Our hospital engineering institute needs a robot that takes medicine and food to infectious patients and brings samples back, so that nurses enter isolation rooms less often.
We want a self-driving cabinet of drawers on wheels.

1. Seven separate drawers, five at least 50 mm deep inside and two at least 130 mm, each with 450 x 280 mm of clear floor. Payload is 20 kg in all, and it may all lie in one deep drawer.
2. A drawer stays locked until staff release it from the nurses' station, one at a time. Two shallow drawers also need a key of their own. Staff must be able to open the drawers with the battery flat.
3. A locked front holds against a 150 N pull. The robot stands safely with one drawer fully out and loaded.
4. It runs by itself or under remote control. The nurse sees ahead of it and talks with the patient. It carries a warning light and an emergency stop.
5. At most 1,400 mm long, 700 mm wide, 1,300 mm high and 90 kg empty. It turns round in a 1.5 m corridor.
6. At least 0.75 m/s on the flat. Fully loaded, it climbs 1:12 ramps and crosses 10 mm door sills.
7. Four hours of rounds at a mean 100 W, on 24 V. Battery and power electrics come out without dismantling the robot.
8. If it fails, one person frees it without tools and pushes it away over level floor. Whatever they hold takes 250 N downward.
9. Feet and gowns are kept off the wheels. Outside surfaces are wiped with disinfectant daily.
10. Twenty a year, built in our own sheet metal workshop. There is no money for press tools or moulds, and one machinist serves all projects. Cost matters: a plain machine at a modest price.

## Design

## What the ward asks in numbers

Robot and payload come to about 100 kg, or 981 N. On a 1:12 ramp gravity takes 81 N. Rolling drag at 2% adds 20 N, so the drive must push with about 100 N. Four hours at 100 W is 400 Wh. The other hard case is a narrow robot with 20 kg hanging out of its side.

## Where to put the wheels and the drawers

| Choice | Taken | Rejected, and why |
|---|---|---|
| Drive position | Two wheels under the middle, a castor at each corner | Drive wheels at the rear castors' place, 455 mm back: the nose would sweep a circle of 2.3 m, not 1.36 m |
| Wheel mounting | Sprung arms | Rigid axle: at a 1:12 ramp's foot the middle wheels would hang 16 mm in the air |
| Drawer direction | Out of the long side | Over the nose: the hand would reach across 317 mm of deck |
| Drawer release | One servo latch a drawer | One common bar frees all seven at once; it stays as the key's emergency release |

The cabinet is 730 x 480 x 900 mm and starts 200 mm above the floor. A pointed skirt, 600 mm wide and 35 mm off the floor, surrounds the wheels.

## Keeping the tyres on the floor

Each 160 mm wheel sits on an arm that pivots 190 mm ahead of the axle. Six degrees each way gives 20 mm of wheel travel, against the 16 mm needed. The spring stands 76 mm from the pivot:

- Spring: 18.7 N/mm x 18.5 mm = 346 N.
- At the tyre: 346 x 76/190 = 138 N. The drive's own weight adds about 45 N, so the tyre presses with about 185 N.
- Over the travel: about 125 to 245 N.

With both tyres at their lightest, the ramp needs a friction of 100/250 = 0.4. Dry vinyl should give that; a wet floor may not.

Each wheel needs 50 N x 0.08 m = 4 N m. A 150 W motor at 3,000 rpm gives 0.48 N m. Through a 30:1 worm at 63% efficiency that is 9 N m, at 100 rpm or 0.84 m/s. The axle runs in two 6002 bearings in the arm, so the worm box carries torque and hardly any wheel load.

## Freeing a drive that locks itself

The brakes close without power, and a worm hardly runs backward. Releasing the brake alone wouldn't free the robot. A foot pedal therefore turns two cams onto the arms' noses. They press them down 4.1 mm, and the lever of 190/70 lifts the wheels 11 mm. The cams stop 12 degrees past centre, so the springs hold them there.

Someone will stand on the pedal. With 750 N in the middle of the tread, a 20 x 3 mm tube of S235 would see about 205 MPa beside its bearing, against a yield of 235 MPa. The shaft is therefore a solid 20 mm bar of S355: 205 x 0.76 = 156 MPa against 345. The pin holes just inside are weaker and need a test.

## One drawer at a time

The servo's cam first swings a sprung hook aside, then its finger pushes the drawer ajar. An estimated 15 N at 34 mm is 0.5 N m, half of the servo's peak. The hook's pivot lies almost in line with its barb, so a pull doesn't open it. A sensor reports each shut drawer, and the controller releases the next only then. The main key lifts a notched bar that frees all seven hooks. Two shallow drawers have cam locks too.

If the castors swing inward, their contact line lies 195 mm from the middle. A full deep drawer of 23.7 kg hangs 185 mm outside it and tips with 43 N m. The sprung tyres add 185 N x (0.425 - 0.035) m = 72 N m, as the far one pushes up. The rest of the robot holds with 146 N m. About 80 N of leaning on the open front uses up the difference, and the far castors lift. So two feet must come down on the drawers' side whenever the robot stands, more than 152/(785 - 370) = 0.37 m from its middle to hold the 150 N pull too. How they stay down without power, rise for pushing, trip nobody and fit the 700 mm width has to be worked out.

## A frame below, a folded box above

Two 25 x 25 x 1.5 mm rails carry everything. Even with all 981 N on the four cabinet screws and the castors swung apart, a rail bends with 42 N m, or about 42 MPa. The hood is welded and riveted into one piece, which lifts off once the cabinet is unbolted. A gusset joins its nose to the cabinet, and a toothed disc sits on the nose wall.

| Pieces | Material | Process and what it asks |
|---|---|---|
| Cabinet, drawer boxes, fronts | Steel DC01, mostly 0.6 to 1 mm | Laser, press brake, spot welds; flanges for the welds |
| Deck, skirts, nose cover | Aluminium 5052, 1.5 and 2 mm | Laser, brake, TIG; reliefs at the slanted bends |
| Frame with its brackets and pivot cheeks | Steel S235 | Sawn tube and laser-cut plate, MIG |
| Lift shaft, pedal, cams | Steel S235, the shaft S355 | Sawn or laser-cut, zinc plated |
| Power tray, latch brackets | Aluminium 5052 | Laser, brake |
| Swing arms | Aluminium 6061 | Milled; one shape serves both sides |
| Axles | Steel C45 | Turned, keyways milled, bearing seats ground |
| Latch hooks; cams | Steel DC01; acetal | Laser; milled from sheet |
| Drawer pulls | Aluminium 5052, 1.5 mm | Laser, brake; an open hem, as a closed one can crack |
| Camera mount | PETG | Printed |

Laser and brake need no tools of their own at twenty a year. An extruded drawer pull would be the exception: 89 m a year is little for a die. The pull is therefore folded from sheet, with a hemmed grip. Slides, castors, gearmotors, wheels, servos, locks and all electronics but the two circuit boards are bought.

## Power that leaves through the tail

A 25.6 V, 20 Ah battery holds 512 Wh. It shares one tray with fuses, contactor, motor driver and drive board. The tray runs out on two slides behind a locked hatch, and a floating connector parts as it goes.

One loom rises through a gland in the cabinet floor to a second board, which serves latches, sensors and beacon. The motor leads reach the arms in loops that give with the swing. Drawer 7 carries switch, lamp and charging socket behind a duct, and its cable rolls out in a loop. The stop button cuts the contactor and the brakes' supply; sound and video stay on.

## Building and reaching it again

1. Weld and paint the frame; fit castors, lift, tray slides and drives.
2. Push in the loaded tray and screw on the hood.
3. Weld and coat the cabinet, fit slides and head fittings, and bolt it down.
4. Add the gusset, then the back panel with all latches on it. Plug its leads in from the front.
5. Push the drawers in past their hooks.

For service the tray comes out of the tail, the drives drop out below and the back comes off with twelve screws.

## Verdict on each need

The model that follows still lacks the feet, the laser scanner, the contact strip and the guards for castors and pedal; all of them hold up its release.

| Need | Verdict |
|---|---|
| 1. Drawers | Met: 61 and 146 mm deep against 50 and 130; at worst 537 x 310 mm clear against 450 x 280. The slides take 25 kg, a full deep drawer is 23.7 kg; its 0.6 mm bottom is to be tested under 20 kg |
| 2. Release and keys | Met in layout; key release to be tested. The main key frees all hooks, so it is for staff only |
| 3. Pull of 150 N | Missed: with the castors swung inward, the pull lifts the empty robot's far castors at every drawer but the lowest. At the top one its 152 N m and the tyres' 72 N m exceed the 153 N m that hold the robot, so someone must steady it until it has its feet. The latch itself is to be tested |
| 3. One loaded drawer out | Missed without the feet: at rest with the load centred, 146 N m hold against 115, but 80 N of leaning on the front lifts the far castors |
| 4. Driving, sight, sound, light, stop | Missed: the two distance sensors look out about 1 m up and miss low objects, so the robot can't yet drive safely among people. A safety laser scanner low on the nose must stop it short of people: from 0.84 m/s, 220 N of grip on 100 kg take at least 0.16 m, more than a strip can give. A contact strip round the skirt must guard slow turns and backing. How the scanner looks out through the skirt, how the strip passes pedal and hatch, and how both stop the drives has to be worked out. All else is fitted; driving is to be tested |
| 5. Size | Met without feet, contact strip and guards: 1,267 x 630 x 1,165 mm against 1,400 x 700 x 1,300, pedal and aerial included; with them to be checked |
| 5. Mass, turning | Met without feet, scanner, strip and guards: about 81 kg against 90; 1.36 m against 1.5. Both are to be worked out again with them |
| 6. Speed | Met: 0.84 m/s against 0.75 |
| 6. Ramp | Torque met: 9 N m against 4; grip to be tested, on wet vinyl too. If the tyres slip, they need stiffer springs, and the feet's place has to allow for them |
| 6. Sill | Missed from rest: a castor pair needs about 280 N, and the tyres grip with about 220 N at a friction of 0.6, so it needs a run-up, to be tested. Once stopped at a sill, the controller backs it off slowly and brings it on again at 0.5 m/s: its 100 kg then carry about 12 J, and raising a castor pair by 10 mm takes 3 J |
| 7. Four hours, 24 V, service | Met: 512 against 400 Wh; one tray |
| 8. Freeing and pushing | Met in layout on level floor; the pedal's shaft is to be tested under a person's weight. Lifted, the robot has no brake and must stay off slopes. A label beside the pedal says so, and that the front tread sets the braked wheels down again |
| 8. Handle, 250 N | To be tested. If it all hangs at one end, a 2 mm beam would see about 160 MPa of shear against 135 at yield, so the beam is 3 mm thick: 160 x (2/3)² = 71 MPa, and less with the load in the middle |
| 9. Wheels covered | Not shown: the skirt ends 35 mm above the floor and the castors swing to 5 mm behind it, so a toe or a hem may reach them. How to close the gap and still cross sills has to be worked out, as has a guard for the pedal, which stands 27 mm outside the skirt |
| 9. Wiping | Coating to be tested; loudspeaker holes and hems can hold liquid, so a film covers the holes. Sealant must fill the hems of drawers and pulls after coating; it isn't in the model yet. The pulls are still bare aluminium and the toothed disc blackened steel, which disinfectant can corrode, so both must be painted. Speech through the film is to be tested |
| 10. Twenty a year | Tools met: no piece needs a die or mould of its own. The machinist's hours for 40 arms, 40 axles, 140 hook pins and 140 latch cams a year, and the smaller turned pieces, have to be worked out |
| 10. Cost | Not costed: bought parts and workshop hours have to be priced, and the institute asked what it can pay |

design.py (build123d, millimetres) builds the pieces and their assembly, and ends with product, the parts list, where each made piece names the folder of its shop programs. Its other words: bodies: what moves as one, the first standing still; joins: how the copies of a body hold; joints: a tree, each at 0 in the pose drawn; stops: copies that meet at the end of a range; loops: pins that close a linkage; followers: pushed along until they touch; rolls: how it runs on the floor; springs: their two ends; cables: drawn only; order: each copy with the way it comes from, and how far; show: about six seconds of the product at work; along: threaded on before the wire is fixed; pushed: stays until it is moved on; carries: the load of its use; yearly: how many are made in a year; spec: the ratings, loads, sizes and flows of such a product; drives: what moves each axis; tools: tool points with their payload. Part 1 of 4:

FILE: design.py
"""Hospital care assistive robot: a seven-drawer cabinet on a skirted differential-drive base.

x runs toward the nose, the drawers open toward -y. Heights are from the floor in the base, and from the cabinet's underside in the cabinet.
"""
import math
from itertools import pairwise

from build123d import *


# Cabinet shell
CAB_L, CAB_D, CAB_H = 730, 480, 900
CAB_Z = 200
WALL, FLOOR_T, BOX_T = 0.8, 1, 0.6
POST, POST_RETURN = 42, 30
RIM = 13  # the end walls stand above the top
TOP_RAIL, BOTTOM_RAIL, RAIL_RETURN = 54, 66, 16
LAP = 20  # flanges for spot welds and screws
END_X, FRONT_Y, BACK_Y = CAB_L / 2, -CAB_D / 2, CAB_D / 2
OPEN_X, TOP_Z = END_X - POST, CAB_H - RIM
BACK_SCREW_X, BACK_SCREW_Z = OPEN_X + 12, (60, 310, 560, 810)  # the back comes off for service
BACK_TOP_SCREWS, BACK_FLOOR_SCREWS = ([(x, z) for x in (-130, 90)] for z in (TOP_Z - 11, 11))
UPRIGHT_FACE, UPRIGHT_TOP = 30, 810
LOOM_AT, FLOOR_CLIPS = (305, 75), [(250, -10), (271, 140), (271, 10)]  # in the cabinet's floor

# Drawers
PITCHES = (85, 85, 85, 85, 85, 170, 170)
FIRST_TOP, DRAWER_GAP = 826, 8
SHALLOW, DEEP = PITCHES[0] - DRAWER_GAP, PITCHES[-1] - DRAWER_GAP
DRAWER_Z = [FIRST_TOP - sum(PITCHES[:k + 1]) + DRAWER_GAP for k in range(len(PITCHES))]
RECESS = 25
DRAWER_Y = FRONT_Y + RECESS
FRONT_W, LEDGE, LEDGE_LIP, FRONT_FLANGE = 640, 22, 8, 10
BOX_D, BOX_Z, BOX_DROP, BOX_LIP, BOX_FLANGE, HEM = 370, 10, 5, 11, 20, 7
PULL_L, PULL_H, PULL_WALL, PULL_BACK, PULL_HEM = 636, 23, 1.5, 21, 10
STRIKE_X, STRIKE_W, STRIKE_H, STRIKE_REACH, STRIKE_TOE, STRIKE_T = 50, 44, 48, 34, 12, 1.2
RIB_H, RIB_END, WELD_FOOT = 8, 4, 11
PULL_RIVETS, PULL_RIVET_DROP = (-300, 0, 300), 13  # the outer two go through the box's flanges too
FLAG_W, FLAG_H, FLAG_REACH, FLAG_T = 20, 16, 23, 1.2
DUCT_X, DUCT_TOP, DUCT_FOOT, DUCT_T, DUCT_GAP, DUCT_SHIFT, DUCT_SCREWS = 228, 130, 20, 1, 1.2, 25, [(240, 60), (240, 300)]  # in drawer 7

# Ball-bearing slides 35 x 350, for a side space of 12.7 +0.8/-0
SLIDE_L, SLIDE_DEEP, SLIDE_T, SLIDE_BALL, SLIDE_BALL_Z, SLIDE_HOLE = 350, 12.7, 1, 3.2, 7.6, 4.5
SLIDE_H, SLIDE_MIDDLE_H, SLIDE_INNER_H = 35, 28, 21
SLIDE_CABINET_HOLES, SLIDE_DRAWER_HOLES = (37, 325), (35, 315)
SLIDE_LUG, SLIDE_LUG_PITCH = (4, 4, 2), 16  # they end the middle rail's way
SLIDE_SPACE, SLIDE_TAB, SLIDE_BUFFER = 13.1, 14, 5  # the middle of the side space; sprung tabs on the drawer's rail take up the rest
SLIDE_Y, SLIDE_Z = 5, 36  # on the drawer
BOX_X = OPEN_X - SLIDE_SPACE

# Key locks, M19 x 1 with flats
LOCK_D, LOCK_FLAT, LOCK_L, LOCK_HEAD, LOCK_HEAD_H, LOCK_PLUG, LOCK_NUT = 19, 16, 20, 23, 2.5, 13, (22, 3)
MAIN_LOCK = (36, 860)
DRAWER_LOCK, LOCKED_DRAWERS = (98, 33), (2, 3)
LOCK_CAM = (52, 16, 2)
LOCK_RAIL_W, LOCK_RAIL_T, LOCK_RAIL_Y, LOCK_RAIL_UP, LOCK_RAIL_TAB = 28, 2, -9.5, 2.5, 18
LOCK_TAIL, LOCK_SOCKET = 14, 7
ROD_D, ROD_R, CRANK, CRANK_Y, ROD_END_Y = 5, 6, 18, 205, 230
ROD_Y = FRONT_Y + LOCK_L + LOCK_TAIL - LOCK_SOCKET
ROD_BRACKET_Y, ROD_BRACKET_W, ROD_BRACKET_FOOT, ROD_BRACKET_HOLES = 180, 40, 24, [(-11, -15), (11, -15)]

# Latches. Their origin lies on the shelf, in the plane of the drawer's rear wall, in line with the servo
LATCH_X, LATCH_Y, LATCH_Z = 78, DRAWER_Y + BOX_D, 26
BRACKET_T = 1.5
SHELF_T, SHELF_R, SHELF_X, SHELF_FRONT, SHELF_BACK, SHELF_SHORT = 3, 4, (-60, 64), 7, 72, 62
SHELF_FLANGE, SHELF_GAP, SHELF_RIVETS = 50, (-38, 0), [(-50, 34), (56, 34)]  # the release bar runs in the gap
SERVO_Y, SERVO_CASE, SERVO_MIDDLE, SERVO_HOLES, SERVO_EARS = 24, (40.4, 20), 10.1, (49.5, 10), (54.5, 2.5)
SERVO_UP, SERVO_DOWN, HORN_D, HORN_T, HORN_PCD = 10, 26.7, 20, 2.5, 14
CAM_Z, CAM_T, CAM_R, CAM_THROW, CAM_TURN = 16.5, 4, 15, 5, 100
FINGER_REACH, FINGER_W, CAM_FILLET, CAM_BORE = 34, 12, 4, 6
HOOK_T, HOOK_W, HOOK_PIVOT, HOOK_BOSS, HOOK_TAIL, HOOK_TAIL_W, HOOK_SWING = 3, 10, (-11, 47), 7, 70.5, 8, 13.5
BARB, BARB_LAND, BARB_RAMP, CATCH_PLAY = 5, 1.5, 14, 0.7
LATCH_PLAY = 4  # between barb and strike with the drawer on its buffers: more than the sheet work strays, and more than a key-locked drawer gives
BARB_Y = -BOX_T - STRIKE_T - LATCH_PLAY
HOOK_WINDOW, HOOK_BUSH = (30, 12), (8, 8, 12)  # the bush's outside, length and flange
PIN_D, PIN_BODY, PIN_GROOVE, PIN_PLAY, PIN_END, PIN_TAP = 6, 10, (5, 0.75), 0.2, 1.5, 10
LATCH_SPRING = dict(wire=0.5, outer=8, active_coils=12, free_length=29, fitted_length=22)
SPIGOT_L, SPIGOT_W = 4, 5.5
EAR_H, SENSOR_AT, SENSOR_FACE, SENSOR_GAP, SENSOR_L = 25, (52, 17), 10, 2, 30  # the sensor looks up at a flag that passes over it
LATCH_RAIL_T, LATCH_RAIL_X, LATCH_RAIL_FOOT, LATCH_RAIL_Z = 1.2, (-62, 68), 13, (24, 862)
BAR_T, BAR_W, BAR_LIFT, BAR_RAMP, BAR_PLAY, BAR_BOTTOM, BAR_JAW = 3, 22, 3, 15, 0.5, 85, 8
GUIDE_X, GUIDE_Z, GUIDE_D, GUIDE_HEAD, GUIDE_PLAY = -25, (200, 755), 8, (14, 1.5), 0.4

# Fittings on the cabinet
DISC_D, DISC_TEETH, DISC_TOOTH, DISC_T, DISC_Z = 160, 22, 10, 1.2, 555
POST_RIVET_X, POST_RIVET_Z = 339, (618, 533, 442, 322)
PLATE_SCREWS = [(y, z) for y in (-131, 90) for z in (841, 872)]
PLATE_Y, PLATE_Z = (-145, 105), (814, 895)  # the computer's plate
COMPUTER_INLET, COMPUTER_AUDIO, COMPUTER_RADIO = (0, -22), (10, 22), (-10, 22)
COMPUTER_AT, COMPUTER_SIZE, COMPUTER_HOLES, COMPUTER_SOCKETS, COMPUTER_STAND = (-72, 849), (85, 56), (58, 49), (69, 18), 8
EYE_Y, EYE_Z, EYE_SCREWS = 200, 814, (805, 779)  # obstacle sensors
EYE_BRACKET_W, EYE_BRACKET_H, EYE_BRACKET_T, EYE_SHELF, EYE_HOLES = 26, 44, 2, 30, [(12, -7.5), (12, 7.5)]
EYE_REACH, EYE_D = 51, 14
HEAD_Y, HEAD_LOW, HEAD_REACH = (-52, 26), 852, 80  # bracket for beacon, camera and microphone
BEACON_X, BEACON_D, BEACON_H = 312, 46, 56
CAMERA_Z, CAMERA_SIZE, CAMERA_X, LENS_D, LENS_L = 872, 26, 18, 15, 20
MOUNT_H, MOUNT_REACH, MOUNT_RECESS, MOUNT_SCREWS = 16, 28, 2, [(-7.5, 864), (7.5, 864)]
MIKE_AT, MIKE_SIZE = (-42, 889), (12, 18, 24)
AERIAL_AT, AERIAL_L, AERIAL_LEAN = (228, -50), 84, 40
LEAD_SOCKET_AT, LEAD_SOCKET_H = (308, 214), 24  # angled, one on each side
GLAND_D, GLAND_THREAD, GLAND_ACROSS, GLAND_HEXAGON, GLAND_H, GLAND_NUT = 20, 8, 25, 6.5, 27, (26, 6)  # M20 x 1.5
TOP_GLAND, GLAND_LEADS, HEAD_LEAD = (240, -10), (4, 0, -4), 2.5  # for beacon, camera and microphone
DISPLAY_AT, DISPLAY_SIZE, DISPLAY_CUT, DISPLAY_HOLES = (-130, -90), (200, 130), (172, 106), (186, 116)
GASKET_T, GASKET_SQUEEZE = 2, 0.6
SPEAKER_AT, SPEAKER_HOLES, SPEAKER_D, SPEAKER_T = (-80, 760), 42, 48, 1.5  # in the tail wall, where nothing runs into it
FILM_D, FILM_T = 50, 0.1  # over the sound holes, between the screws
STOP_AT, STOP_HOLE = (100, 60), 22.3  # stop button on the top, in reach from all sides
HANDLE_OUT, HANDLE_Z, HANDLE_D, HANDLE_WALL, HANDLE_L = 82, 880, 25, 1.2, 460
HANDLE_BRACKET_Y, HANDLE_BRACKET_T, HANDLE_FOOT, HANDLE_BOSS = 190, 3, 27, 18
HANDLE_SCREW_Y, HANDLE_SCREWS, HANDLE_FOOT_Z = 175, (825, 857), (813, 869)
HANDLE_BEAM_H, HANDLE_BEAM_FLANGE, HANDLE_BEAM_T, HANDLE_BEAM_WINDOW = 58, 16, 3, (130, 30)
CAP_D, CAP_L, CAP_END = 38, 24, 4
PANEL_X, LAMP_Z, SWITCH_Z, SOCKET_Z, PANEL_STUD = 255, 111, 81, 35, (-30, 76)  # on drawer 7
PANEL_GLAND = (262, 40)

# Circuit boards and the places of their sockets
BOARD_T, BOARD_STAND, BOARD_EDGE, SOCKET_ROW, SOCKET_PITCH = 1.6, 15, 5, 37, 12
CABINET_BOARD, CABINET_BOARD_AT = (150, 90), (240, 340)
COLUMNS = (6, 5, 4, 3, 2, 0, 1)  # of the drawers' sockets, so that their leads don't cross
SERVO_SOCKETS, SENSOR_SOCKETS = ([(first + SOCKET_PITCH * n, y) for n in COLUMNS] for first, y in ((-23, -SOCKET_ROW), (-17, SOCKET_ROW)))
EYE_SOCKETS, PANEL_SOCKET, CABINET_LOOM, USB_AT = [(68, -10), (68, -24)], (-68, 20), (68, 20), (27, 0, 7)
STOP_SOCKET, BEACON_SOCKET, COMPUTER_SUPPLY = (-43, SOCKET_ROW), (-57, -SOCKET_ROW), (-42, -SOCKET_ROW)
DRIVE_BOARD = (120, 90)
DRIVE_SOCKETS, DRIVER_SOCKET, COIL_SOCKET = [(-24, SOCKET_ROW), (-2, SOCKET_ROW)], (20, SOCKET_ROW), (44, SOCKET_ROW)
SUPPLY_SOCKET, DRIVE_LOOM = (-53, 20), (30, -SOCKET_ROW)

# Hood: deck, skirts, nose cover and gusset
DECK_Z, DECK_T, SKIRT_T, SKIRT_Z = 183.5, 1.5, 2, 35
TAIL_X, HALF_W, CORNER_X, NOSE_ANGLE, CORNER_R, TIP_R = -580, 300, 370, 40, 100, 80
SLOPE_X, SLOPE = 330, 4.5
SIDE_SEAM, NOSE_SEAM = -120, 145  # the second is measured along the nose's face, as are the next
NOSE_FLANGES, NOSE_FLANGE_H, NOSE_RIVETS, NOSE_RIVET_DROP = ((44, 112), (124, 366)), 21, (162, 225, 288, 352), 12
SEAM_RIVET, SEAM_STRAP = (154, 130), (60, 24)  # along the face and down from its edge
TIP_X = CORNER_X + HALF_W / math.tan(math.radians(NOSE_ANGLE))
DECK_HOLE = 34  # the loom's gland hangs through it, ahead of all electrics
HATCH_W, HATCH_TOP, HATCH_T, HATCH_WAY, HATCH_LOCK, HATCH_RIVETS = 350, 172, 2, (330, 160), (60, 130), [(y, z) for y in (-138, 138) for z in (75, 120)]
HATCH_LOCK_L, HATCH_CAM = 30, 40
DECK_SCREW_Y = (-262, -185, 185, 262)
STAY_X, STAY_Z, STAY_W, STAY_T = -213, 130, 22, 2
GUSSET_W, GUSSET_T, GUSSET_TOP, GUSSET_KNEE, GUSSET_TIP = 40, 1, 428, (589, 245), 609
GUSSET_TAB, GUSSET_SCREW_Z = 46, 395
GUSSET_BOLTS, GUSSET_BOLT_UP = (50, 133), 15  # along the slope
FOOT_SPAN, FOOT_H = (40, 146), 26
SPACER_L, SPACER_W, SPACER_Y, MIDDLE_SPACER_X = 100, 40, 215, 10
SPACER_H = CAB_Z - DECK_Z - DECK_T

# Frame
TUBE, TUBE_WALL, TUBE_R = 25, 1.5, 2.5
RAIL_Y, RAIL_X, CROSS_L = 175, (-576, 385), 592
RAIL_Z = DECK_Z - 2 * TUBE  # the rails' underside
BEARER_X, TAIL_TUBE_X, BEARER_CLIP = (275, -290), (-455, -565), -12
CASTOR_X, CASTOR_Y = (340, -455), 225
CHANNEL_W, CHANNEL_T, CHANNEL_LAP, CHANNEL_TOE, GUARD_R = 90, 2, 20, (45, 14), 71  # the castors' brackets; a castor sweeps a radius of 68
CASTOR_H, CASTOR_D, CASTOR_W, CASTOR_TRAIL, CASTOR_HUB, CASTOR_AXLE = 100, 75, 25, 30, 32, 8
CASTOR_PLATE, CASTOR_HOLES, CASTOR_T, CASTOR_RACE = (77, 67), (61.5, 51.5), 2.5, (50, 9)

# Power tray: it runs out of the tail on two slides. Its origin lies on its floor, behind the hatch, which stays 0.5 off the skirt
TRAY_X = TAIL_X - 0.5
TRAY_L, TRAY_H, TRAY_Z, TRAY_T, TRAY_LIP, TRAY_FLANGE = 335, 106, 45, 1.5, 16, 22
TRAY_Y, TRAY_SLIDE_X, TRAY_SLIDE_Z = RAIL_Y - TUBE / 2 - SLIDE_SPACE, TAIL_X + SKIRT_T, RAIL_Z + 6
BATTERY_X, BATTERY_SIZE, STRAP_W, STRAP_T, STRAP_FOOT, STRAP_PITCH = 95, (110, 290, 98), 30, 2, 26, 142
PAD_L, PAD_T, PAD_SQUEEZE, PAD_X = 40, 5, 1.5, 31
STRAP_H = BATTERY_SIZE[2] + PAD_T - PAD_SQUEEZE
BATTERY_OUTLET, OUTLET_SIZE, PLUG_L, PLUG_GRIP, PLUG_TIGHT, POLE_PITCH = (80, 78), (40, 20, 12), 36, 10, 0.03, 16
DRIVER_AT, DRIVER_SIZE, DRIVER_HOLES = (262, 12), (100, 76), (88, 64)
DRIVE_BOARD_AT, CONTACTOR_AT, FUSE_AT, EAR_PITCH = (255, -88), (295, 102), (240, 102), 66
CONTROL_FUSE_AT = (-14, 0)
DOCK_Z, DOCK_BODY, DOCK_FLANGE, DOCK_PITCH, DOCK_BACK, DOCK_GAP = 83, (92, 24), (124, 30, 3), 108, 20, 22  # the connector between tray and frame
DOCK_NOSE, DOCK_BLADE, DOCK_PLAY = 7, (76, 12, 10), 2
DOCK_BRACKET_W, DOCK_BRACKET_T = 130, 2

# Drives. Their origin lies on the axle in the swing arm's outer face, with z pointing inward
TRACK, WHEEL_D, WHEEL_W, WHEEL_HUB, TREAD = 460, 160, 40, 50, 10
AXLE_Z = WHEEL_D / 2
ARM_T, ARM_HUB_T, ARM_HUB_D, ARM_BAR, ARM_NOSE, ARM_FILLET = 22.2, 34, 80, 22, 264, 10
ARM_SWING, HUB_FLAT = 6, 31.2  # 20 up and down at the wheel: the foot of a 1:12 ramp needs 16. The hub's flat meets the rail
ARM_Y = RAIL_Y + ARM_T / 2
PIVOT_X, PIVOT_D, PIVOT_BUSH, BUSH_T = 190, 10, (12, 10, 18), 1  # the bush's outside, length and flange
CHEEK_W, CHEEK_T, CHEEK_LAP = 36, 5, 19
SPRING_X, SEAT_T, SEAT_H, SEAT_SPIGOT = 114, 2, 7, 27.5
SPRING_Z = AXLE_Z + ARM_BAR / 2 + SEAT_T
WHEEL_SPRING = dict(wire=4, outer=36, active_coils=4.25, free_length=57, fitted_length=RAIL_Z - SEAT_T - SPRING_Z)
SHOULDER_L, SHOULDER_SCREW = 30, (8, 13, 16, 7, 5)  # ISO 7379: thread, its length, head, its height, key
BEARING_BORE, BEARING_D, BEARING_W, BEARING_RING, BEARING_PRESS = 15, 32, 9, 20.4, 0.01  # 6002
ARM_LIP, ARM_LIP_D, END_PLAY, LEAD_IN = 2.5, 28, 0.3, 0.4
WORM_W, WORM_CENTRES, WORM_SPIGOT, WORM_PCD, WORM_BORE = 58, 30, (55, 2.5), 65, 14  # worm box of size 030
MOTOR_D, MOTOR_L, BRAKE_L, ENCODER_L = 63, 115, 32, 20
INNER_BEARING = ARM_HUB_T - WORM_SPIGOT[1] - END_PLAY - BEARING_W
WHEEL_AT = ARM_Y - TRACK / 2
AXLE_ENDS, COLLAR_D, SLIP, AXLE_TAP = (WHEEL_AT - WHEEL_HUB / 2 + 1, 100), 20, 0.03, 18
AXLE_GROOVE, AXLE_GROOVE_AT, END_PLATE_D, END_PLATE_T = (12, 1.35), 94.6, 26, 5
KEY_W, KEY_L, KEY_DEEP, KEY_HUB, WORM_KEY_AT = 5, 25, 3, 2.3, 60  # DIN 6885 A

# Wheel lift: a pedal turns two cams onto the arms' noses and raises the braked wheels 11, so that the robot can be pushed on its castors
LIFT_X, LIFT_D, LIFT_PLAY, LIFT_TURN = 260, 20, 0.3, 90
LIFT_HUB, LIFT_CAM_T, LOBE_AT, LOBE_R, PAST_CENTRE, STOP_FINGER = 15, 12, 16, 11, 12, (17, 4)
LIFT_Z = AXLE_Z + (LIFT_X - PIVOT_X) * math.tan(math.radians(ARM_SWING)) + (ARM_BAR / 2 + LIFT_HUB) / math.cos(math.radians(ARM_SWING))  # the cam's hub ends the arm's way down
LIFT_PIN, LIFT_PIN_ANGLE = (6, 30, 1.2), 65
LABEL_AT, LABEL_SIZE = (60, 110), (90, 50, 0.1)  # on the skirt, beside the pedal
WAVE_WASHER, WAVE_T, WAVE_H = (21.4, 25.6), 0.3, 1.4
LIFT_CAM_Y = RAIL_Y + TUBE / 2 - WAVE_H - LIFT_CAM_T / 2
PEDAL_Y, PEDAL_T, PEDAL_R, PEDAL_HUB, PEDAL_EDGE, PEDAL_VEE, TREAD_L, TREAD_W = HALF_W + 4, 5, 135, 20, 8, 10, 36, 23
LIFT_SPAN, SKIRT_SLOT = (-RAIL_Y - TUBE / 2 - CHEEK_T - 3, PEDAL_Y + PEDAL_T), 24

# Holes for standard parts
PITCH, TAP_DRILL = {3: 0.5, 4: 0.7, 6: 1, 8: 1.25}, {3: 2.5, 4: 3.3, 6: 5, 8: 6.8}
CLEAR = {3: 3.4, 4: 4.5, 5: 5.5, 6: 6.6, 8: 9}
RIVET_D, RIVET_HOLE = 4, 4.1
CLINCH = {3: (4.2, 6.3, 1.5), 4: (5.4, 7.9, 2), 5: (6.4, 8.7, 2)}  # hole, body, height
RIVET_NUT = {5: (7, 8, 12.5, 5.5), 8: (11, 12, 17, 8)}  # hole, countersunk head, length, thread length
WASHERS = {5: (5.3, 20, 1.5), 8: (8.4, 24, 2)}  # bore, outside, thickness
EAR_T = 2  # the screw flanges of bought units
CLIP_CABLE, CLIP_T, CLIP_REACH = 6, 0.85, 12

UP = (Align.CENTER, Align.CENTER, Align.MIN)
DOWN = (Align.CENTER, Align.CENTER, Align.MAX)


def bend_radius(t):
    return max(t, 1)


def bend_zone(t):
    """How far a right-angled bend reaches in from its outside faces."""
    return bend_radius(t) + t


def folded(corners, t, radii=None):
    """The section of a bent sheet: one face runs through the corners, the metal lies to its left. radii: inside, one a bend."""
    points = [Vector(*p) for p in corners]
    ways = [(b - a).normalized() for a, b in pairwise(points)]
    left = lambda way: Vector(-way.Y, way.X)
    edges = [Edge.make_line(p, p + left(way) * t) for p, way in ((points[0], ways[0]), (points[-1], ways[-1]))]
    for shift in (0, t):
        here = points[0] + left(ways[0]) * shift
        for corner, (a, b), r in zip(points[1:], pairwise(ways), radii or [bend_radius(t)] * len(ways)):
            turn = math.atan2(a.cross(b).Z, a.dot(b))
            run = (r + t * (turn > 0)) * math.tan(abs(turn) / 2)
            start, end = corner - a * run + left(a) * shift, corner + b * run + left(b) * shift
            if (start - here).length > 1e-6:
                edges.append(Edge.make_line(here, start))
            edges.append(Edge.make_tangent_arc(start, a, end))
            here = end
        edges.append(Edge.make_line(here, points[-1] + left(ways[-1]) * shift))
    return Face(Wire.combine(edges)[0])


def pierce(plane, spots, d, depth=3):
    """Round holes at the spots of a plane, through all that lies within depth of it."""
    with Locations(plane), Locations(*spots):
        Hole(d / 2, depth)


def seat_rivet_nuts(plane, spots, size=5):
    """Countersunk holes in the wall that lies under a plane."""
    hole, head = RIVET_NUT[size][:2]
    with Locations(plane), Locations(*spots):
        CounterSinkHole(hole / 2, head / 2, 2 * TUBE_WALL, 90)


def grid(centre, pitch):
    """The four corners of a hole pattern."""
    return [(centre[0] + i * pitch[0] / 2, centre[1] + j * pitch[1] / 2) for i in (-1, 1) for j in (-1, 1)]


def board_holes(size, centre=(0, 0)):
    return grid(centre, [side - 2 * BOARD_EDGE for side in size])


def facing(at, normal, x=None):
    """A place whose z points along normal."""
    return Location(Plane(at, x_dir=x or ((0, 1, 0) if abs(normal[0]) > 0.5 else (1, 0, 0)), z_dir=normal))


def nose_point(along, side=-1):
    """A point in plan on the nose's slanted face, measured from the skirt's corner."""
    angle = math.radians(NOSE_ANGLE)
    return CORNER_X + along * math.cos(angle), side * (HALF_W - along * math.sin(angle))


def nose_rise(x):
    return (x - SLOPE_X) * math.tan(math.radians(SLOPE))


def nose_face(side):
    """The slanted face as a plane: its origin is the skirt's corner under the nose cover, x runs along the rising edge, z points outward."""
    start, end = (Vector(*nose_point(s, side), DECK_Z + nose_rise(nose_point(s)[0])) for s in (0, NOSE_SEAM))
    angle = math.radians(NOSE_ANGLE)
    return Plane(start, x_dir=end - start, z_dir=(math.sin(angle), side * math.cos(angle), 0))


def nose_rivets(side):
    return [(s, side * NOSE_RIVET_DROP) for s in NOSE_RIVETS]


def seam_rivet(side):
    return [(SEAM_RIVET[0], side * SEAM_RIVET[1])]


COVER = Pos(SLOPE_X, 0, DECK_Z) * Rot(0, -SLOPE, 0)  # the nose cover's underside


# Cabinet shell

REAR = Plane.ZX.offset(BACK_Y)


def end_wall():
    """An end of the cabinet with its front post, rear flange and sloping top. Its outer face lies on x = 0."""
    half, zone = CAB_D / 2, bend_zone(WALL)
    slope = math.atan2(RIM, POST)
    shoulder = zone * math.tan(math.pi / 4 + slope / 2)
    with BuildPart() as wall:
        with BuildSketch():
            add(folded([(-POST, POST_RETURN - half), (-POST, -half), (0, -half), (0, half), (-POST, half)], WALL))
        extrude(amount=CAB_H - shoulder)
        with Locations((zone - POST, FRONT_Y, TOP_Z - TOP_RAIL - 2)):  # the post's return ends under the top rail, which leaves room for the punch
            Box(POST, 2 * POST_RETURN, 2 * TOP_RAIL, align=(Align.MAX, Align.CENTER, Align.MIN), mode=Mode.SUBTRACT)
        with Locations((-POST, FRONT_Y, TOP_Z - TOP_RAIL)):
            Box(zone, WALL, TOP_RAIL, align=(Align.MIN, Align.MIN, Align.MIN))
        with BuildSketch(Plane.XZ):
            Polygon((0, CAB_H), (-POST, CAB_H), (-POST, TOP_Z), align=None)
        extrude(amount=CAB_D, both=True, mode=Mode.SUBTRACT)
        with BuildSketch(Plane.XZ):
            add(folded([(0, CAB_H - LAP), (0, CAB_H), (-POST, TOP_Z)], WALL))
        extrude(amount=half - zone, both=True)
        with Locations((-POST, FRONT_Y + zone + 0.7, 0)):
            Box(2 * zone, POST_RETURN, FLOOR_T + 0.5, align=(Align.CENTER, Align.MIN, Align.MIN), mode=Mode.SUBTRACT)  # the floor runs under the post
        seat_rivet_nuts(REAR, [(z, BACK_SCREW_X - END_X) for z in BACK_SCREW_Z])
    return wall.part


def make_nose_panel():
    with BuildPart() as panel:
        add(end_wall())
        pierce(Plane.YZ, PLATE_SCREWS + [(s * EYE_Y, z) for s in (-1, 1) for z in EYE_SCREWS], CLEAR[4])
        pierce(Plane.YZ, MOUNT_SCREWS + [MIKE_AT], CLEAR[3])
        pierce(Plane.YZ, [(0, DISC_Z), (0, GUSSET_SCREW_Z - CAB_Z)], CLEAR[5])
        pierce(Plane.XZ.offset(-FRONT_Y), [(POST_RIVET_X - END_X, z) for z in POST_RIVET_Z], RIVET_HOLE)
    return panel.part


def make_tail_panel():
    with BuildPart() as panel:
        add(mirror(end_wall(), Plane.YZ, mode=Mode.PRIVATE))
        pierce(Plane.YZ, [(s * HANDLE_SCREW_Y, z) for s in (-1, 1) for z in HANDLE_SCREWS], CLEAR[5])
        with BuildSketch(Plane.YZ), Locations(SPEAKER_AT):  # sound holes
            Circle(3)
            with PolarLocations(9, 6):
                Circle(3)
            with PolarLocations(18, 12):
                Circle(3)
        extrude(amount=WALL, mode=Mode.SUBTRACT)
        pierce(Plane.YZ, grid(SPEAKER_AT, (SPEAKER_HOLES, SPEAKER_HOLES)), CLEAR[3])
    return panel.part


def lock_hole():
    """The standard cut-out of a 19 mm cam lock."""
    with BuildSketch() as hole:
        Circle(LOCK_D / 2 + 0.1)
        Rectangle(2 * LOCK_D, LOCK_FLAT + 0.2, mode=Mode.INTERSECT)
    return hole.sketch


def make_top_panel():
    """The top with the upper front rail. Its upper face lies on z = 0."""
    with BuildPart() as top:
        with BuildSketch(Plane.YZ):
            add(folded([(CAB_D / 2, -LAP), (CAB_D / 2, 0), (FRONT_Y, 0), (FRONT_Y, -TOP_RAIL), (FRONT_Y + RAIL_RETURN, -TOP_RAIL)], WALL))
        extrude(amount=OPEN_X, both=True)
        with BuildSketch(Plane.XZ.offset(-FRONT_Y)):
            with Locations((MAIN_LOCK[0], MAIN_LOCK[1] - TOP_Z)):
                add(lock_hole())
        extrude(amount=-WALL, mode=Mode.SUBTRACT)
        with BuildSketch():
            with Locations(DISPLAY_AT):
                RectangleRounded(*DISPLAY_CUT, 3)
        extrude(amount=-WALL, mode=Mode.SUBTRACT)
        pierce(Plane.XY, [TOP_GLAND], GLAND_D + 0.2)
        pierce(Plane.XY, [STOP_AT], STOP_HOLE)
        pierce(Plane.XY, [AERIAL_AT], CLEAR[6])
        pierce(Plane.XY, [(LEAD_SOCKET_AT[0], s * LEAD_SOCKET_AT[1]) for s in (-1, 1)], 8.2)
        pierce(Plane.XY, grid(DISPLAY_AT, DISPLAY_HOLES), CLEAR[3])
        pierce(Plane.XY, [(MAIN_LOCK[0] + x, ROD_BRACKET_Y + y) for x, y in ROD_BRACKET_HOLES], CLEAR[4])
        seat_rivet_nuts(REAR, [(z - TOP_Z, x) for x, z in BACK_TOP_SCREWS])
    return top.part


BACK_SCREWS = [(s * BACK_SCREW_X, z) for s in (-1, 1) for z in BACK_SCREW_Z] + BACK_TOP_SCREWS + BACK_FLOOR_SCREWS


def make_back_panel():
    """It carries the latches and their board. Its inner face lies on y = 0."""
    with BuildPart() as back:
        with BuildSketch(Plane.XZ):
            with Locations((0, TOP_Z / 2)):
                RectangleRounded(2 * (BACK_SCREW_X + 10), TOP_Z - 4, 3)
        extrude(amount=-WALL)
        pierce(Plane.XZ, BACK_SCREWS, CLEAR[5])
        pierce(Plane.XZ, board_holes(CABINET_BOARD, CABINET_BOARD_AT), CLEAR[3])
    return back.part


def make_cabinet_floor():
    """The floor with the lower front rail."""
    side = END_X - WALL
    with BuildPart() as floor:
        with BuildSketch(Plane.YZ):
            add(folded([(FRONT_Y + RAIL_RETURN, BOTTOM_RAIL), (FRONT_Y, BOTTOM_RAIL), (FRONT_Y, 0), (BACK_Y, 0), (BACK_Y, LAP)], FLOOR_T))
        extrude(amount=OPEN_X, both=True)
        with BuildSketch(Plane.XZ.offset(-FRONT_Y - 3)):
            add(folded([(-side, LAP), (-side, 0), (side, 0), (side, LAP)], FLOOR_T))
        extrude(amount=-(CAB_D - 6))
        pierce(Plane.XY, [(x, s * SPACER_Y) for x in (*BEARER_X, MIDDLE_SPACER_X) for s in (-1, 1)], CLEAR[8])
        pierce(Plane.XY, [LOOM_AT], GLAND_D + 0.2)
        pierce(Plane.XY, FLOOR_CLIPS, RIVET_HOLE)
        seat_rivet_nuts(REAR, [(z, x) for x, z in BACK_FLOOR_SCREWS])
    return floor.part


def make_slide_upright():
    """A Z section between the end wall and the slides, whose face lies on x = 0."""
    deep, web = POST - WALL, UPRIGHT_FACE * 0.6
    with BuildPart() as upright:
        with BuildSketch(Plane.XY.offset(LAP + 1)):
            add(folded([(deep - WALL, web + 14), (deep - WALL, web), (0, web), (0, web - UPRIGHT_FACE)], WALL))
        extrude(amount=UPRIGHT_TOP - LAP - 1)
        pierce(Plane.YZ, [(0, z + SLIDE_Z) for z in DRAWER_Z], RIVET_HOLE)
    return upright.part


def make_latch_rail():
    """A hat section on the back panel, whose face lies on y = 0."""
    (left, right), deep = LATCH_RAIL_X, BACK_Y - LATCH_Y - SHELF_BACK - LATCH_RAIL_T
    with BuildPart() as rail:
        with BuildSketch(Plane.XY.offset(LATCH_RAIL_Z[0])):
            add(folded([(left - LATCH_RAIL_FOOT, deep), (left, deep), (left, 0), (right, 0), (right, deep), (right + LATCH_RAIL_FOOT, deep)], LATCH_RAIL_T))
        extrude(amount=LATCH_RAIL_Z[1] - LATCH_RAIL_Z[0])
        pierce(Plane.XZ, [(x, z + LATCH_Z + up) for z in DRAWER_Z for x, up in SHELF_RIVETS], RIVET_HOLE)
        pierce(Plane.XZ, [(GUIDE_X, z) for z in GUIDE_Z], CLINCH[4][0])
        with Locations((MAIN_LOCK[0] - LATCH_X + CRANK / 2, 0, MAIN_LOCK[1])):
            Box(CRANK + 3 * ROD_D, 3 * LATCH_RAIL_T, 2 * CRANK + 3 * ROD_D, mode=Mode.SUBTRACT)  # the lock's crank swings here
    return rail.part


def make_lock_rail():
    """The cam of a drawer's lock catches behind it."""
    with BuildPart() as rail:
        with BuildSketch(Plane.XZ):
            add(folded([(OPEN_X, LOCK_RAIL_T - LOCK_RAIL_TAB), (OPEN_X, LOCK_RAIL_T), (-OPEN_X, LOCK_RAIL_T), (-OPEN_X, LOCK_RAIL_T - LOCK_RAIL_TAB)], LOCK_RAIL_T))
        extrude(amount=-LOCK_RAIL_W)
    return rail.part


# Drawers. Their origin lies in the face of the front, in the middle of its lower edge.

def hook_window():
    """The hook catches its edge toward the nose."""
    with BuildSketch(Plane.XZ.offset(-BOX_D)) as window:
        with Locations((LATCH_X - CAM_R + CATCH_PLAY, LATCH_Z + CAM_Z + HOOK_T / 2)):
            RectangleRounded(*HOOK_WINDOW, 1, align=(Align.MAX, Align.CENTER))
    return window.sketch


def drawer_box(height):
    """The front is spot-welded to its lip and to the flanges of its sides; its rear corners are closed by TIG tacks."""
    t, top, zone = BOX_T, height - BOX_DROP, bend_zone(BOX_T)
    hems = [t / 2, t / 2, bend_radius(t)]  # an open hem, one thickness inside
    with BuildPart() as box:
        with BuildSketch(Plane.XZ.offset(-WALL - zone)):
            side = [(BOX_X + t, top - HEM), (BOX_X + t, top - t), (BOX_X, top - t), (BOX_X, BOX_Z)]
            add(folded([(-x, z) for x, z in side] + side[::-1], t, hems + hems[::-1]))
        extrude(amount=-(BOX_D - WALL - 2 * zone))
        with BuildSketch(Plane.YZ):
            add(folded([(WALL, BOX_Z + BOX_LIP), (WALL, BOX_Z), (BOX_D, BOX_Z), (BOX_D, top - t), (BOX_D + t, top - t), (BOX_D + t, top - HEM)], t, hems[-1:] + hems[::-1]))
        extrude(amount=BOX_X - zone, both=True)
        with BuildSketch(Plane.XY.offset(BOX_Z + BOX_LIP + 1)):
            add(folded([(BOX_X - BOX_FLANGE, WALL), (BOX_X, WALL), (BOX_X, WALL + 2 * zone)], t))
            mirror(about=Plane.YZ)
        extrude(amount=top - 2 - BOX_Z - BOX_LIP - 1)
        pierce(Plane.XZ, [(x, height - PULL_RIVET_DROP) for x in PULL_RIVETS[::2]], CLEAR[4])
        for s in (-1, 1):
            pierce(Plane.YZ.offset(s * BOX_X), [(SLIDE_Y + y, SLIDE_Z) for y in SLIDE_DRAWER_HOLES], RIVET_HOLE)
        extrude(hook_window(), amount=t, mode=Mode.SUBTRACT)
    return box.part


def make_strike():
    """It takes the hook's pull from the thin rear wall into the rib, and keeps the contents off the hook."""
    t, half, floor, wall = STRIKE_T, STRIKE_W / 2, BOX_Z + BOX_T, BOX_D - BOX_T
    zone, toe = bend_zone(STRIKE_T), BOX_D - STRIKE_REACH
    with BuildPart() as strike:
        with BuildSketch(Plane.XY.offset(floor + 2 * zone)):
            add(folded([(STRIKE_X + half, toe), (STRIKE_X + half, wall), (STRIKE_X - half, wall), (STRIKE_X - half, toe)], t))
        extrude(amount=STRIKE_H - 2 * zone)
        with BuildSketch(Plane.XZ.offset(-toe)):
            add(folded([(STRIKE_X - half - WELD_FOOT, floor), (STRIKE_X - half + t, floor), (STRIKE_X - half + t, floor + 2 * zone)], t))
            add(folded([(STRIKE_X + half - t, floor + 2 * zone), (STRIKE_X + half - t, floor), (STRIKE_X + half + WELD_FOOT, floor)], t))
        extrude(amount=toe - wall + 2 * zone)
        with BuildSketch(Plane.YZ):
            Polygon((toe, floor + STRIKE_TOE), (wall - STRIKE_TOE, floor + STRIKE_H), (toe, floor + STRIKE_H), align=None)
        extrude(amount=BOX_X, mode=Mode.SUBTRACT)
        extrude(hook_window(), amount=BOX_T + t, mode=Mode.SUBTRACT)
    return strike.part


def make_drawer_rib():
    """A hat section under the bottom, whose flanges lie under the strike's feet."""
    left, right, low = STRIKE_X - STRIKE_W / 2, STRIKE_X + STRIKE_W / 2, BOX_Z - RIB_H
    with BuildPart() as rib:
        with BuildSketch(Plane.XZ.offset(-RIB_END)):
            add(folded([(left - WELD_FOOT, BOX_Z - BOX_T), (left, BOX_Z - BOX_T), (left, low), (right, low), (right, BOX_Z - BOX_T), (right + WELD_FOOT, BOX_Z - BOX_T)], BOX_T))
        extrude(amount=2 * RIB_END - BOX_D)
    return rib.part


def make_sensor_flag():
    """It covers the sensor while the hook can hold the drawer, and no longer when the drawer is ajar."""
    under = LATCH_Z + SENSOR_FACE + SENSOR_GAP
    with BuildPart() as flag:
        with BuildSketch(Plane.YZ.offset(LATCH_X + SENSOR_AT[0])):
            add(folded([(BOX_D, under + FLAG_H), (BOX_D, under), (BOX_D + FLAG_REACH, under)], FLAG_T))
        extrude(amount=FLAG_W / 2, both=True)
    return flag.part


def make_wiring_duct():
    """It shuts switch, socket, lamp and their cable off from the load in drawer 7."""
    floor = BOX_Z + BOX_T
    with BuildPart() as duct:
        with BuildSketch(Plane.XZ.offset(-WALL - BOX_T - DUCT_GAP)):
            add(folded([(BOX_X - BOX_T - DUCT_GAP, DUCT_TOP), (DUCT_X, DUCT_TOP), (DUCT_X, floor), (DUCT_X + DUCT_FOOT, floor)], DUCT_T))
        extrude(amount=WALL + 2 * (BOX_T + DUCT_GAP) - BOX_D)
        pierce(Plane.XY.offset(floor), DUCT_SCREWS, CLINCH[4][0])
    return duct.part


def make_shallow_drawer():
    return drawer_box(SHALLOW)


def make_deep_drawer():
    return drawer_box(DEEP)


def make_panel_drawer():
    with BuildPart() as box:
        add(drawer_box(DEEP))
        pierce(Plane.XZ.offset(-BOX_D), [PANEL_GLAND], GLAND_D + 0.2)
        pierce(Plane.XY.offset(BOX_Z), DUCT_SCREWS, CLEAR[5])
    return box.part


def drawer_front(height):
    with BuildPart() as front:
        with BuildSketch(Plane.YZ):
            add(folded([(FRONT_FLANGE, height), (0, height), (0, LEDGE_LIP), (-LEDGE, LEDGE_LIP), (-LEDGE, 0)], WALL))
        extrude(amount=FRONT_W / 2, both=True)
        pierce(Plane.XZ, [(x, height - PULL_RIVET_DROP) for x in PULL_RIVETS], RIVET_HOLE)
    return front.part


def make_shallow_drawer_front():
    return drawer_front(SHALLOW)


def make_deep_drawer_front():
    return drawer_front(DEEP)


def make_lock_drawer_front():
    with BuildPart() as front:
        add(drawer_front(SHALLOW))
        with BuildSketch(Plane.XZ):
            with Locations(DRAWER_LOCK):
                add(lock_hole())
        extrude(amount=-WALL, mode=Mode.SUBTRACT)
    return front.part


def make_panel_drawer_front():
    with BuildPart() as front:
        add(drawer_front(DEEP))
        pierce(Plane.XZ, [(PANEL_X, LAMP_Z)], 8.2)
        pierce(Plane.XZ, [(PANEL_X, SWITCH_Z), (PANEL_X, SOCKET_Z)], 12.2)
        pierce(Plane.XZ, [PANEL_STUD], CLEAR[4])
        with Locations((DUCT_X - DUCT_SHIFT - 3, 0, DEEP - bend_zone(WALL))):  # the duct's way in, behind the pull
            Box(FRONT_W / 2, 2 * FRONT_FLANGE + 1, 2 * bend_zone(WALL), align=(Align.MIN, Align.CENTER, Align.MIN), mode=Mode.SUBTRACT)
    return front.part


def make_drawer_pull():
    """A leg on the drawer's front, a roof, and a grip that ends in an open hem. Its origin is the top of the leg's back."""
    hem = 2 * bend_zone(PULL_WALL) - RECESS
    with BuildPart() as pull:
        with BuildSketch(Plane.YZ):
            add(folded([(0, -PULL_BACK), (0, 0), (-RECESS, 0), (-RECESS, -PULL_H), (hem, -PULL_H), (hem, PULL_HEM - PULL_H)], PULL_WALL))
        extrude(amount=PULL_L / 2, both=True)
        pierce(Plane.XZ, [(x, -PULL_RIVET_DROP) for x in PULL_RIVETS], RIVET_HOLE)
    return pull.part


# Fittings on the cabinet

def make_toothed_disc():
    tip, root, pitch = DISC_D / 2, DISC_D / 2 - DISC_TOOTH, 2 * math.pi * (DISC_D / 2 - DISC_TOOTH) / DISC_TEETH
    with BuildPart() as disc:
        with BuildSketch():
            Circle(root)
            with PolarLocations(0, DISC_TEETH):
                Polygon((root - 1, -0.36 * pitch), (tip, -0.14 * pitch), (tip, 0.14 * pitch), (root - 1, 0.36 * pitch), align=None)
            Circle(CLEAR[5] / 2, mode=Mode.SUBTRACT)
        extrude(amount=DISC_T)
    return disc.part


def make_head_bracket():
    """Lies on the nose wall (x = 0) and reaches back over its top."""
    with BuildPart() as bracket:
        with BuildSketch(Plane.XZ.offset(-HEAD_Y[0])):
            add(folded([(BRACKET_T, HEAD_LOW), (BRACKET_T, CAB_H + BRACKET_T), (-HEAD_REACH, CAB_H + BRACKET_T)], BRACKET_T))
        extrude(amount=HEAD_Y[0] - HEAD_Y[1])
        pierce(Plane.YZ, MOUNT_SCREWS + [MIKE_AT], CLEAR[3])
        pierce(Plane.XY.offset(CAB_H), [(BEACON_X - END_X, 0)], 12.2)
    return bracket.part


def make_camera_mount():
    """Its origin lies on the head bracket, in the plane of the camera's underside."""
    with BuildPart() as mount:
        Box(MOUNT_REACH, CAMERA_SIZE, MOUNT_H, align=(Align.MIN, Align.CENTER, Align.MAX))
        fillet(mount.edges().filter_by(Axis.Y).group_by(Axis.X)[-1].sort_by(Axis.Z)[0], 3)
        pierce(Plane.YZ, [(y, z - CAMERA_Z) for y, z in MOUNT_SCREWS], CLEAR[3], 2 * MOUNT_REACH)
        with Locations(facing((CAMERA_X, 0, -MOUNT_H), (0, 0, -1))):
            CounterBoreHole(CLEAR[3] / 2, CLEAR[6] / 2, MOUNT_RECESS)
    return mount.part


def make_sensor_bracket():
    """Its origin lies on the nose wall, in the plane of the shelf's top."""
    with BuildPart() as bracket:
        with BuildSketch(Plane.XZ):
            add(folded([(EYE_SHELF, 0), (0, 0), (0, -EYE_BRACKET_H)], EYE_BRACKET_T))
        extrude(amount=EYE_BRACKET_W / 2, both=True)
        pierce(Plane.YZ, [(0, z - EYE_Z) for z in EYE_SCREWS], CLEAR[4])
        pierce(Plane.XY, EYE_HOLES, CLEAR[3])
    return bracket.part


def make_display_gasket():
    """Closed-cell EPDM sponge, squeezed by 30%."""
    with BuildPart() as gasket:
        with BuildSketch():
            RectangleRounded(*DISPLAY_SIZE, 6)
            RectangleRounded(*DISPLAY_CUT, 3, mode=Mode.SUBTRACT)
            with GridLocations(*DISPLAY_HOLES, 2, 2):
                Circle(CLEAR[3] / 2, mode=Mode.SUBTRACT)
        extrude(amount=GASKET_T)
    return gasket.part


def make_computer_plate():
    with BuildPart() as plate:
        with BuildSketch(Plane.YZ):
            with Locations((sum(PLATE_Y) / 2, sum(PLATE_Z) / 2)):
                RectangleRounded(PLATE_Y[1] - PLATE_Y[0], PLATE_Z[1] - PLATE_Z[0], 3)
        extrude(amount=-BRACKET_T)
        pierce(Plane.YZ, PLATE_SCREWS, CLINCH[4][0])
        pierce(Plane.YZ, MOUNT_SCREWS + [MIKE_AT] + grid(COMPUTER_AT, COMPUTER_HOLES), CLINCH[3][0])
    return plate.part


def make_left_handle_bracket():
    """Its foot lies on the tail wall (x = 0), the outer face of its arm on y = 0."""
    t, (low, high) = HANDLE_BRACKET_T, HANDLE_FOOT_Z
    with BuildPart() as bracket:
        with BuildSketch(Plane.XY.offset(low)):
            add(folded([(0, -HANDLE_FOOT), (0, 0), (-12, 0)], t))
        extrude(amount=high - low)
        with BuildSketch(Plane.XZ):
            Polygon((-12, low), (-12, high), (-HANDLE_OUT + 30, HANDLE_Z + HANDLE_BOSS - 6), (-HANDLE_OUT, HANDLE_Z + HANDLE_BOSS - 1), (-HANDLE_OUT, HANDLE_Z - HANDLE_BOSS + 1), align=None)
            with Locations((-HANDLE_OUT, HANDLE_Z)):
                Circle(HANDLE_BOSS)
                Circle(HANDLE_D / 2 + 0.15, mode=Mode.SUBTRACT)
        extrude(amount=t)
        pierce(Plane.YZ, [(HANDLE_SCREW_Y - HANDLE_BRACKET_Y - t, z) for z in HANDLE_SCREWS], CLEAR[5])
    return bracket.part


def make_right_handle_bracket():
    with BuildPart() as bracket:
        add(mirror(make_left_handle_bracket(), Plane.XZ, mode=Mode.PRIVATE))
    return bracket.part


def make_handle_beam():
    """A channel behind the tail wall, whose ends are tacked to the cabinet's corners; it takes the handle's load. Its back lies on x = 0."""
    half, middle = HANDLE_BEAM_H / 2, sum(HANDLE_SCREWS) / 2
    with BuildPart() as beam:
        with BuildSketch(Plane.XZ):
            add(folded([(HANDLE_BEAM_FLANGE, middle + half), (0, middle + half), (0, middle - half), (HANDLE_BEAM_FLANGE, middle - half)], HANDLE_BEAM_T))
        extrude(amount=CAB_D / 2 - bend_zone(WALL), both=True)
        with BuildSketch(Plane.YZ):
            with Locations((0, middle)), GridLocations(HANDLE_BEAM_WINDOW[0] + LAP, 0, 2, 1):
                SlotOverall(*HANDLE_BEAM_WINDOW)
        extrude(amount=HANDLE_BEAM_T, mode=Mode.SUBTRACT)
        pierce(Plane.YZ, [(s * HANDLE_SCREW_Y, z) for s in (-1, 1) for z in HANDLE_SCREWS], CLEAR[5])
    return beam.part


def make_handle_tube():
    with BuildPart() as tube:
        with BuildSketch():
            Circle(HANDLE_D / 2)
            Circle(HANDLE_D / 2 - HANDLE_WALL, mode=Mode.SUBTRACT)
        extrude(amount=HANDLE_L / 2, both=True)
    return tube.part


# Hood. The skirts and the gusset are built about the robot's origin.

def make_deck():
    with BuildPart() as deck:
        with BuildSketch():
            with Locations((TAIL_X, 0)):
                Rectangle(SLOPE_X - TAIL_X - 0.1, 2 * HALF_W, align=(Align.MIN, Align.CENTER))
            fillet(vertices().group_by(Axis.X)[0], bend_zone(SKIRT_T))
        extrude(amount=DECK_T)
        pierce(Plane.XY, [LOOM_AT], DECK_HOLE)
        pierce(Plane.XY, [(x, y) for x in TAIL_TUBE_X for y in DECK_SCREW_Y], CLEAR[5])
        pierce(Plane.XY, [(x, s * SPACER_Y) for x in BEARER_X for s in (-1, 1)], CLEAR[8])
    return deck.part


def skirt(corners, radii=None, drop=0):
    """A strip along the corners, whose edges rise with the nose."""
    edge = lambda z: [(TAIL_X - 1, z), (SLOPE_X, z), (TIP_X, z + nose_rise(TIP_X))]
    with BuildPart() as strip:
        with BuildSketch():
            add(folded(corners, SKIRT_T, radii))
        extrude(amount=DECK_Z + nose_rise(TIP_X))
        with BuildSketch(Plane.XZ):
            Polygon(*edge(SKIRT_Z), *edge(DECK_Z - drop)[::-1], align=None)
        extrude(amount=2 * HALF_W, both=True, mode=Mode.INTERSECT)
    return strip.part


def make_tail_skirt():
    with BuildPart() as tail:
        add(skirt([(SIDE_SEAM, HALF_W), (TAIL_X, HALF_W), (TAIL_X, -HALF_W), (SIDE_SEAM, -HALF_W)]))
        for s in (-1, 1):
            pierce(Plane.XZ.offset(s * HALF_W), [(STAY_X, STAY_Z)], CLEAR[5])
        with BuildSketch(Plane.YZ.offset(TAIL_X)):  # the power tray's way out
            RectangleRounded(HATCH_WAY[0], 2 * HATCH_WAY[1], 3)
        extrude(amount=SKIRT_T, mode=Mode.SUBTRACT)
    return tail.part


def make_hatch():
    """The front of the power tray; it laps over the tail skirt. Its inner face lies on x = 0."""
    with BuildPart() as hatch:
        with BuildSketch(Plane.YZ):
            with Locations((0, SKIRT_Z)):
                RectangleRounded(HATCH_W, HATCH_TOP - SKIRT_Z, 6, align=(Align.CENTER, Align.MIN))
            with Locations(HATCH_LOCK):
                add(lock_hole(), rotation=90, mode=Mode.SUBTRACT)
        extrude(amount=-HATCH_T)
        pierce(Plane.YZ, HATCH_RIVETS, RIVET_HOLE)
    return hatch.part

def make_right_skirt():
    with BuildPart() as right:
        add(skirt([(SIDE_SEAM, -HALF_W), (CORNER_X, -HALF_W), nose_point(NOSE_SEAM)], [CORNER_R]))
        with Locations(nose_face(-1)), Locations((NOSE_FLANGES[0][0] - 2, 0)):  # clear of the cover's bends
            Box(NOSE_SEAM, 2 * bend_radius(DECK_T), 4 * SKIRT_T, align=(Align.MIN, Align.CENTER, Align.CENTER), mode=Mode.SUBTRACT)
    return right.part


def make_left_skirt():
    with BuildPart() as left:
        add(mirror(make_right_skirt(), Plane.XZ, mode=Mode.PRIVATE))
        with BuildSketch(Plane.XZ.offset(-HALF_W)), Locations((LIFT_X, 0)):  # it drops over the lift's shaft
            SlotCenterToCenter(2 * LIFT_Z, SKIRT_SLOT, rotation=90)
        extrude(amount=SKIRT_T, mode=Mode.SUBTRACT)
    return left.part


def make_nose_skirt():
    with BuildPart() as nose:
        add(skirt([nose_point(NOSE_SEAM, -1), (TIP_X, 0), nose_point(NOSE_SEAM, 1)], [TIP_R], drop=bend_radius(DECK_T)))  # clear of the cover's bends
        for s in (-1, 1):
            pierce(nose_face(s), nose_rivets(s) + seam_rivet(s), RIVET_HOLE)
    return nose.part


def make_seam_strap():
    """It backs the lower end of the seam between a side skirt and the nose skirt. Its origin is its rivet."""
    with BuildPart() as strap:
        with BuildSketch():
            with Locations((NOSE_SEAM - SEAM_RIVET[0], 0)):
                RectangleRounded(*SEAM_STRAP, 4)
            Circle(RIVET_HOLE / 2, mode=Mode.SUBTRACT)
        extrude(amount=-SKIRT_T)
    return strap.part


def make_nose_cover():
    """Its underside lies on z = 0, its rear edge on x = 0."""
    along = lambda x: (x - SLOPE_X) / math.cos(math.radians(SLOPE))
    with BuildPart() as cover:
        with BuildSketch() as plan:
            Polygon((0, -HALF_W), (along(CORNER_X), -HALF_W), (along(TIP_X), 0), (along(CORNER_X), HALF_W), (0, HALF_W), align=None)
            fillet(plan.vertices().group_by(Axis.X)[1], CORNER_R + SKIRT_T)
            fillet(plan.vertices().group_by(Axis.X)[-1], TIP_R + SKIRT_T)
        extrude(amount=DECK_T)
        for s in (-1, 1):  # two flanges lap over each slanted face
            face = Plane(COVER.inverse() * Location(nose_face(s)))
            for start, end in NOSE_FLANGES:
                with Locations(face), Locations(((start + end) / 2, 0)):
                    Box(end - start + 2 * SKIRT_T, 8, 6, mode=Mode.SUBTRACT)  # bend reliefs
                section = Plane(face.origin + face.x_dir * start, x_dir=face.z_dir, z_dir=face.x_dir * s)
                lean = section.x_dir.Z / section.y_dir.Z
                with BuildSketch(section):
                    add(folded([(-6, 6 * lean), (0, 0), (0, -NOSE_FLANGE_H)], DECK_T))
                extrude(amount=s * (end - start))
            pierce(face, nose_rivets(s), RIVET_HOLE)
    return cover.part


def gusset_edge():
    """The gusset's back, from its toe to the nose wall."""
    return [(GUSSET_TIP, DECK_Z + DECK_T + nose_rise(GUSSET_TIP) + 0.2), GUSSET_KNEE, (END_X, GUSSET_TOP)]


def gusset_bolts():
    return [(p.X, p.Z) for p in ((COVER * Pos(x, 0, DECK_T + GUSSET_BOLT_UP)).position for x in GUSSET_BOLTS)]


def make_gusset_cheek():
    with BuildPart() as cheek:
        with BuildSketch(Plane.XZ) as outline:
            Polygon((END_X, DECK_Z + DECK_T + nose_rise(END_X) + 0.2), *gusset_edge(), align=None)
            fillet(outline.vertices().sort_by(Axis.Y)[-1], bend_zone(GUSSET_T))
        extrude(amount=GUSSET_T / 2, both=True)
        pierce(Plane.XZ, gusset_bolts(), CLEAR[5])
    return cheek.part


def make_gusset_strip():
    (x, z), *rest = gusset_edge()
    with BuildPart() as strip:
        with BuildSketch(Plane.XZ):
            add(folded([(x - 0.5, z + 1), *rest, (END_X, GUSSET_TOP - GUSSET_TAB)], GUSSET_T))
        extrude(amount=GUSSET_W / 2 - GUSSET_T, both=True)
        pierce(Plane.YZ.offset(END_X), [(0, GUSSET_SCREW_Z)], CLINCH[5][0])
    return strip.part


def make_gusset_foot():
    """A channel on the nose cover, inside the gusset."""
    half = GUSSET_W / 2 - GUSSET_T
    with BuildPart() as foot:
        with BuildSketch(Plane.YZ.offset(FOOT_SPAN[0])):
            add(folded([(-half, FOOT_H), (-half, 0), (half, 0), (half, FOOT_H)], DECK_T))
        extrude(amount=FOOT_SPAN[1] - FOOT_SPAN[0])
        pierce(Plane.XZ, [(x, GUSSET_BOLT_UP) for x in GUSSET_BOLTS], CLINCH[5][0], GUSSET_W)
    return foot.part


def frame_tube(length):
    """A square tube along x, with its underside on z = 0."""
    with BuildPart() as tube:
        with BuildSketch(Plane.YZ):
            with Locations((0, TUBE / 2)):
                RectangleRounded(TUBE, TUBE, TUBE_R)
                RectangleRounded(TUBE - 2 * TUBE_WALL, TUBE - 2 * TUBE_WALL, TUBE_R - TUBE_WALL, mode=Mode.SUBTRACT)
        extrude(amount=length / 2, both=True)
    return tube.part


def spacer_bar(hole):
    with BuildPart() as spacer:
        Box(SPACER_L, SPACER_W, SPACER_H, align=UP)
        Hole(hole / 2)
    return spacer.part


def make_spacer():
    return spacer_bar(CLEAR[8])


def make_middle_spacer():
    """It is screwed under the cabinet and steadies the deck between the bearers."""
    return spacer_bar(8)  # M8


# Latches and key release

SPRING_Y, HOOK_MIDDLE = SHELF_FRONT + SHELF_T / 2, CAM_Z + HOOK_T / 2
HOOK_BACK = -CAM_R - HOOK_W
SPRING_FOOT = HOOK_BACK - LATCH_SPRING["fitted_length"]
SERVO_SCREWS = grid((SERVO_MIDDLE, SERVO_Y), SERVO_HOLES)
CAM_SCREWS = [(-HORN_PCD / 2, 0), (HORN_PCD / 2, 0)]


def make_latch_bracket():
    t, (left, right), zone = SHELF_T, SHELF_X, SHELF_T + SHELF_R
    with BuildPart() as bracket:
        with BuildSketch():
            with Locations((left, SHELF_FRONT + zone + t)):
                Rectangle(right - left, SHELF_SHORT - SHELF_FRONT - zone - t, align=(Align.MIN, Align.MIN))
            with Locations((SPRING_FOOT + t, SHELF_FRONT)):
                Rectangle(right - SPRING_FOOT - t, zone + t, align=(Align.MIN, Align.MIN))
            with Locations((SERVO_MIDDLE, SERVO_Y)):  # window for a standard servo
                RectangleRounded(SERVO_CASE[0] + 0.6, SERVO_CASE[1] + 0.6, 0.8, mode=Mode.SUBTRACT)
        extrude(amount=-t)
        with BuildSketch(Plane.YZ.offset(left)):  # the spring's ear
            add(folded([(SHELF_FRONT, EAR_H), (SHELF_FRONT, -t), (SHELF_FRONT + zone + t, -t)], t, [SHELF_R]))
        extrude(amount=SPRING_FOOT - left)
        for start, end in ((left, SHELF_GAP[0]), (SHELF_GAP[1], right)):
            with BuildSketch(Plane.YZ.offset(start)):
                add(folded([(SHELF_SHORT, -t), (SHELF_BACK, -t), (SHELF_BACK, SHELF_FLANGE)], t, [SHELF_R]))
            extrude(amount=end - start)
        with Locations((SPRING_FOOT, SPRING_Y, HOOK_MIDDLE)):
            Box(SPIGOT_L, t, SPIGOT_W, align=(Align.MIN, Align.CENTER, Align.CENTER))
        pierce(Plane.XY, SERVO_SCREWS, 3, t)  # M3
        pierce(Plane.XY, [HOOK_PIVOT], CLEAR[4], t)
        pierce(Plane.XY, [SENSOR_AT], 8.2, t)
        pierce(Plane.XZ.offset(-SHELF_BACK), SHELF_RIVETS, RIVET_HOLE, t)
    return bracket.part


def cam_outline():
    """The eccentric swings the hook aside, then the finger pushes the drawer ajar."""
    with BuildSketch() as outline:
        with Locations((0, -CAM_THROW)):
            Circle(CAM_R)
        with PolarLocations(FINGER_REACH / 2, 1, start_angle=CAM_TURN - 90):
            SlotOverall(FINGER_REACH, FINGER_W)
        fillet([v for v in outline.vertices() if v.Y != -CAM_THROW and abs(math.hypot(v.X, v.Y + CAM_THROW) - CAM_R) < 1e-3], CAM_FILLET)
    return outline.sketch
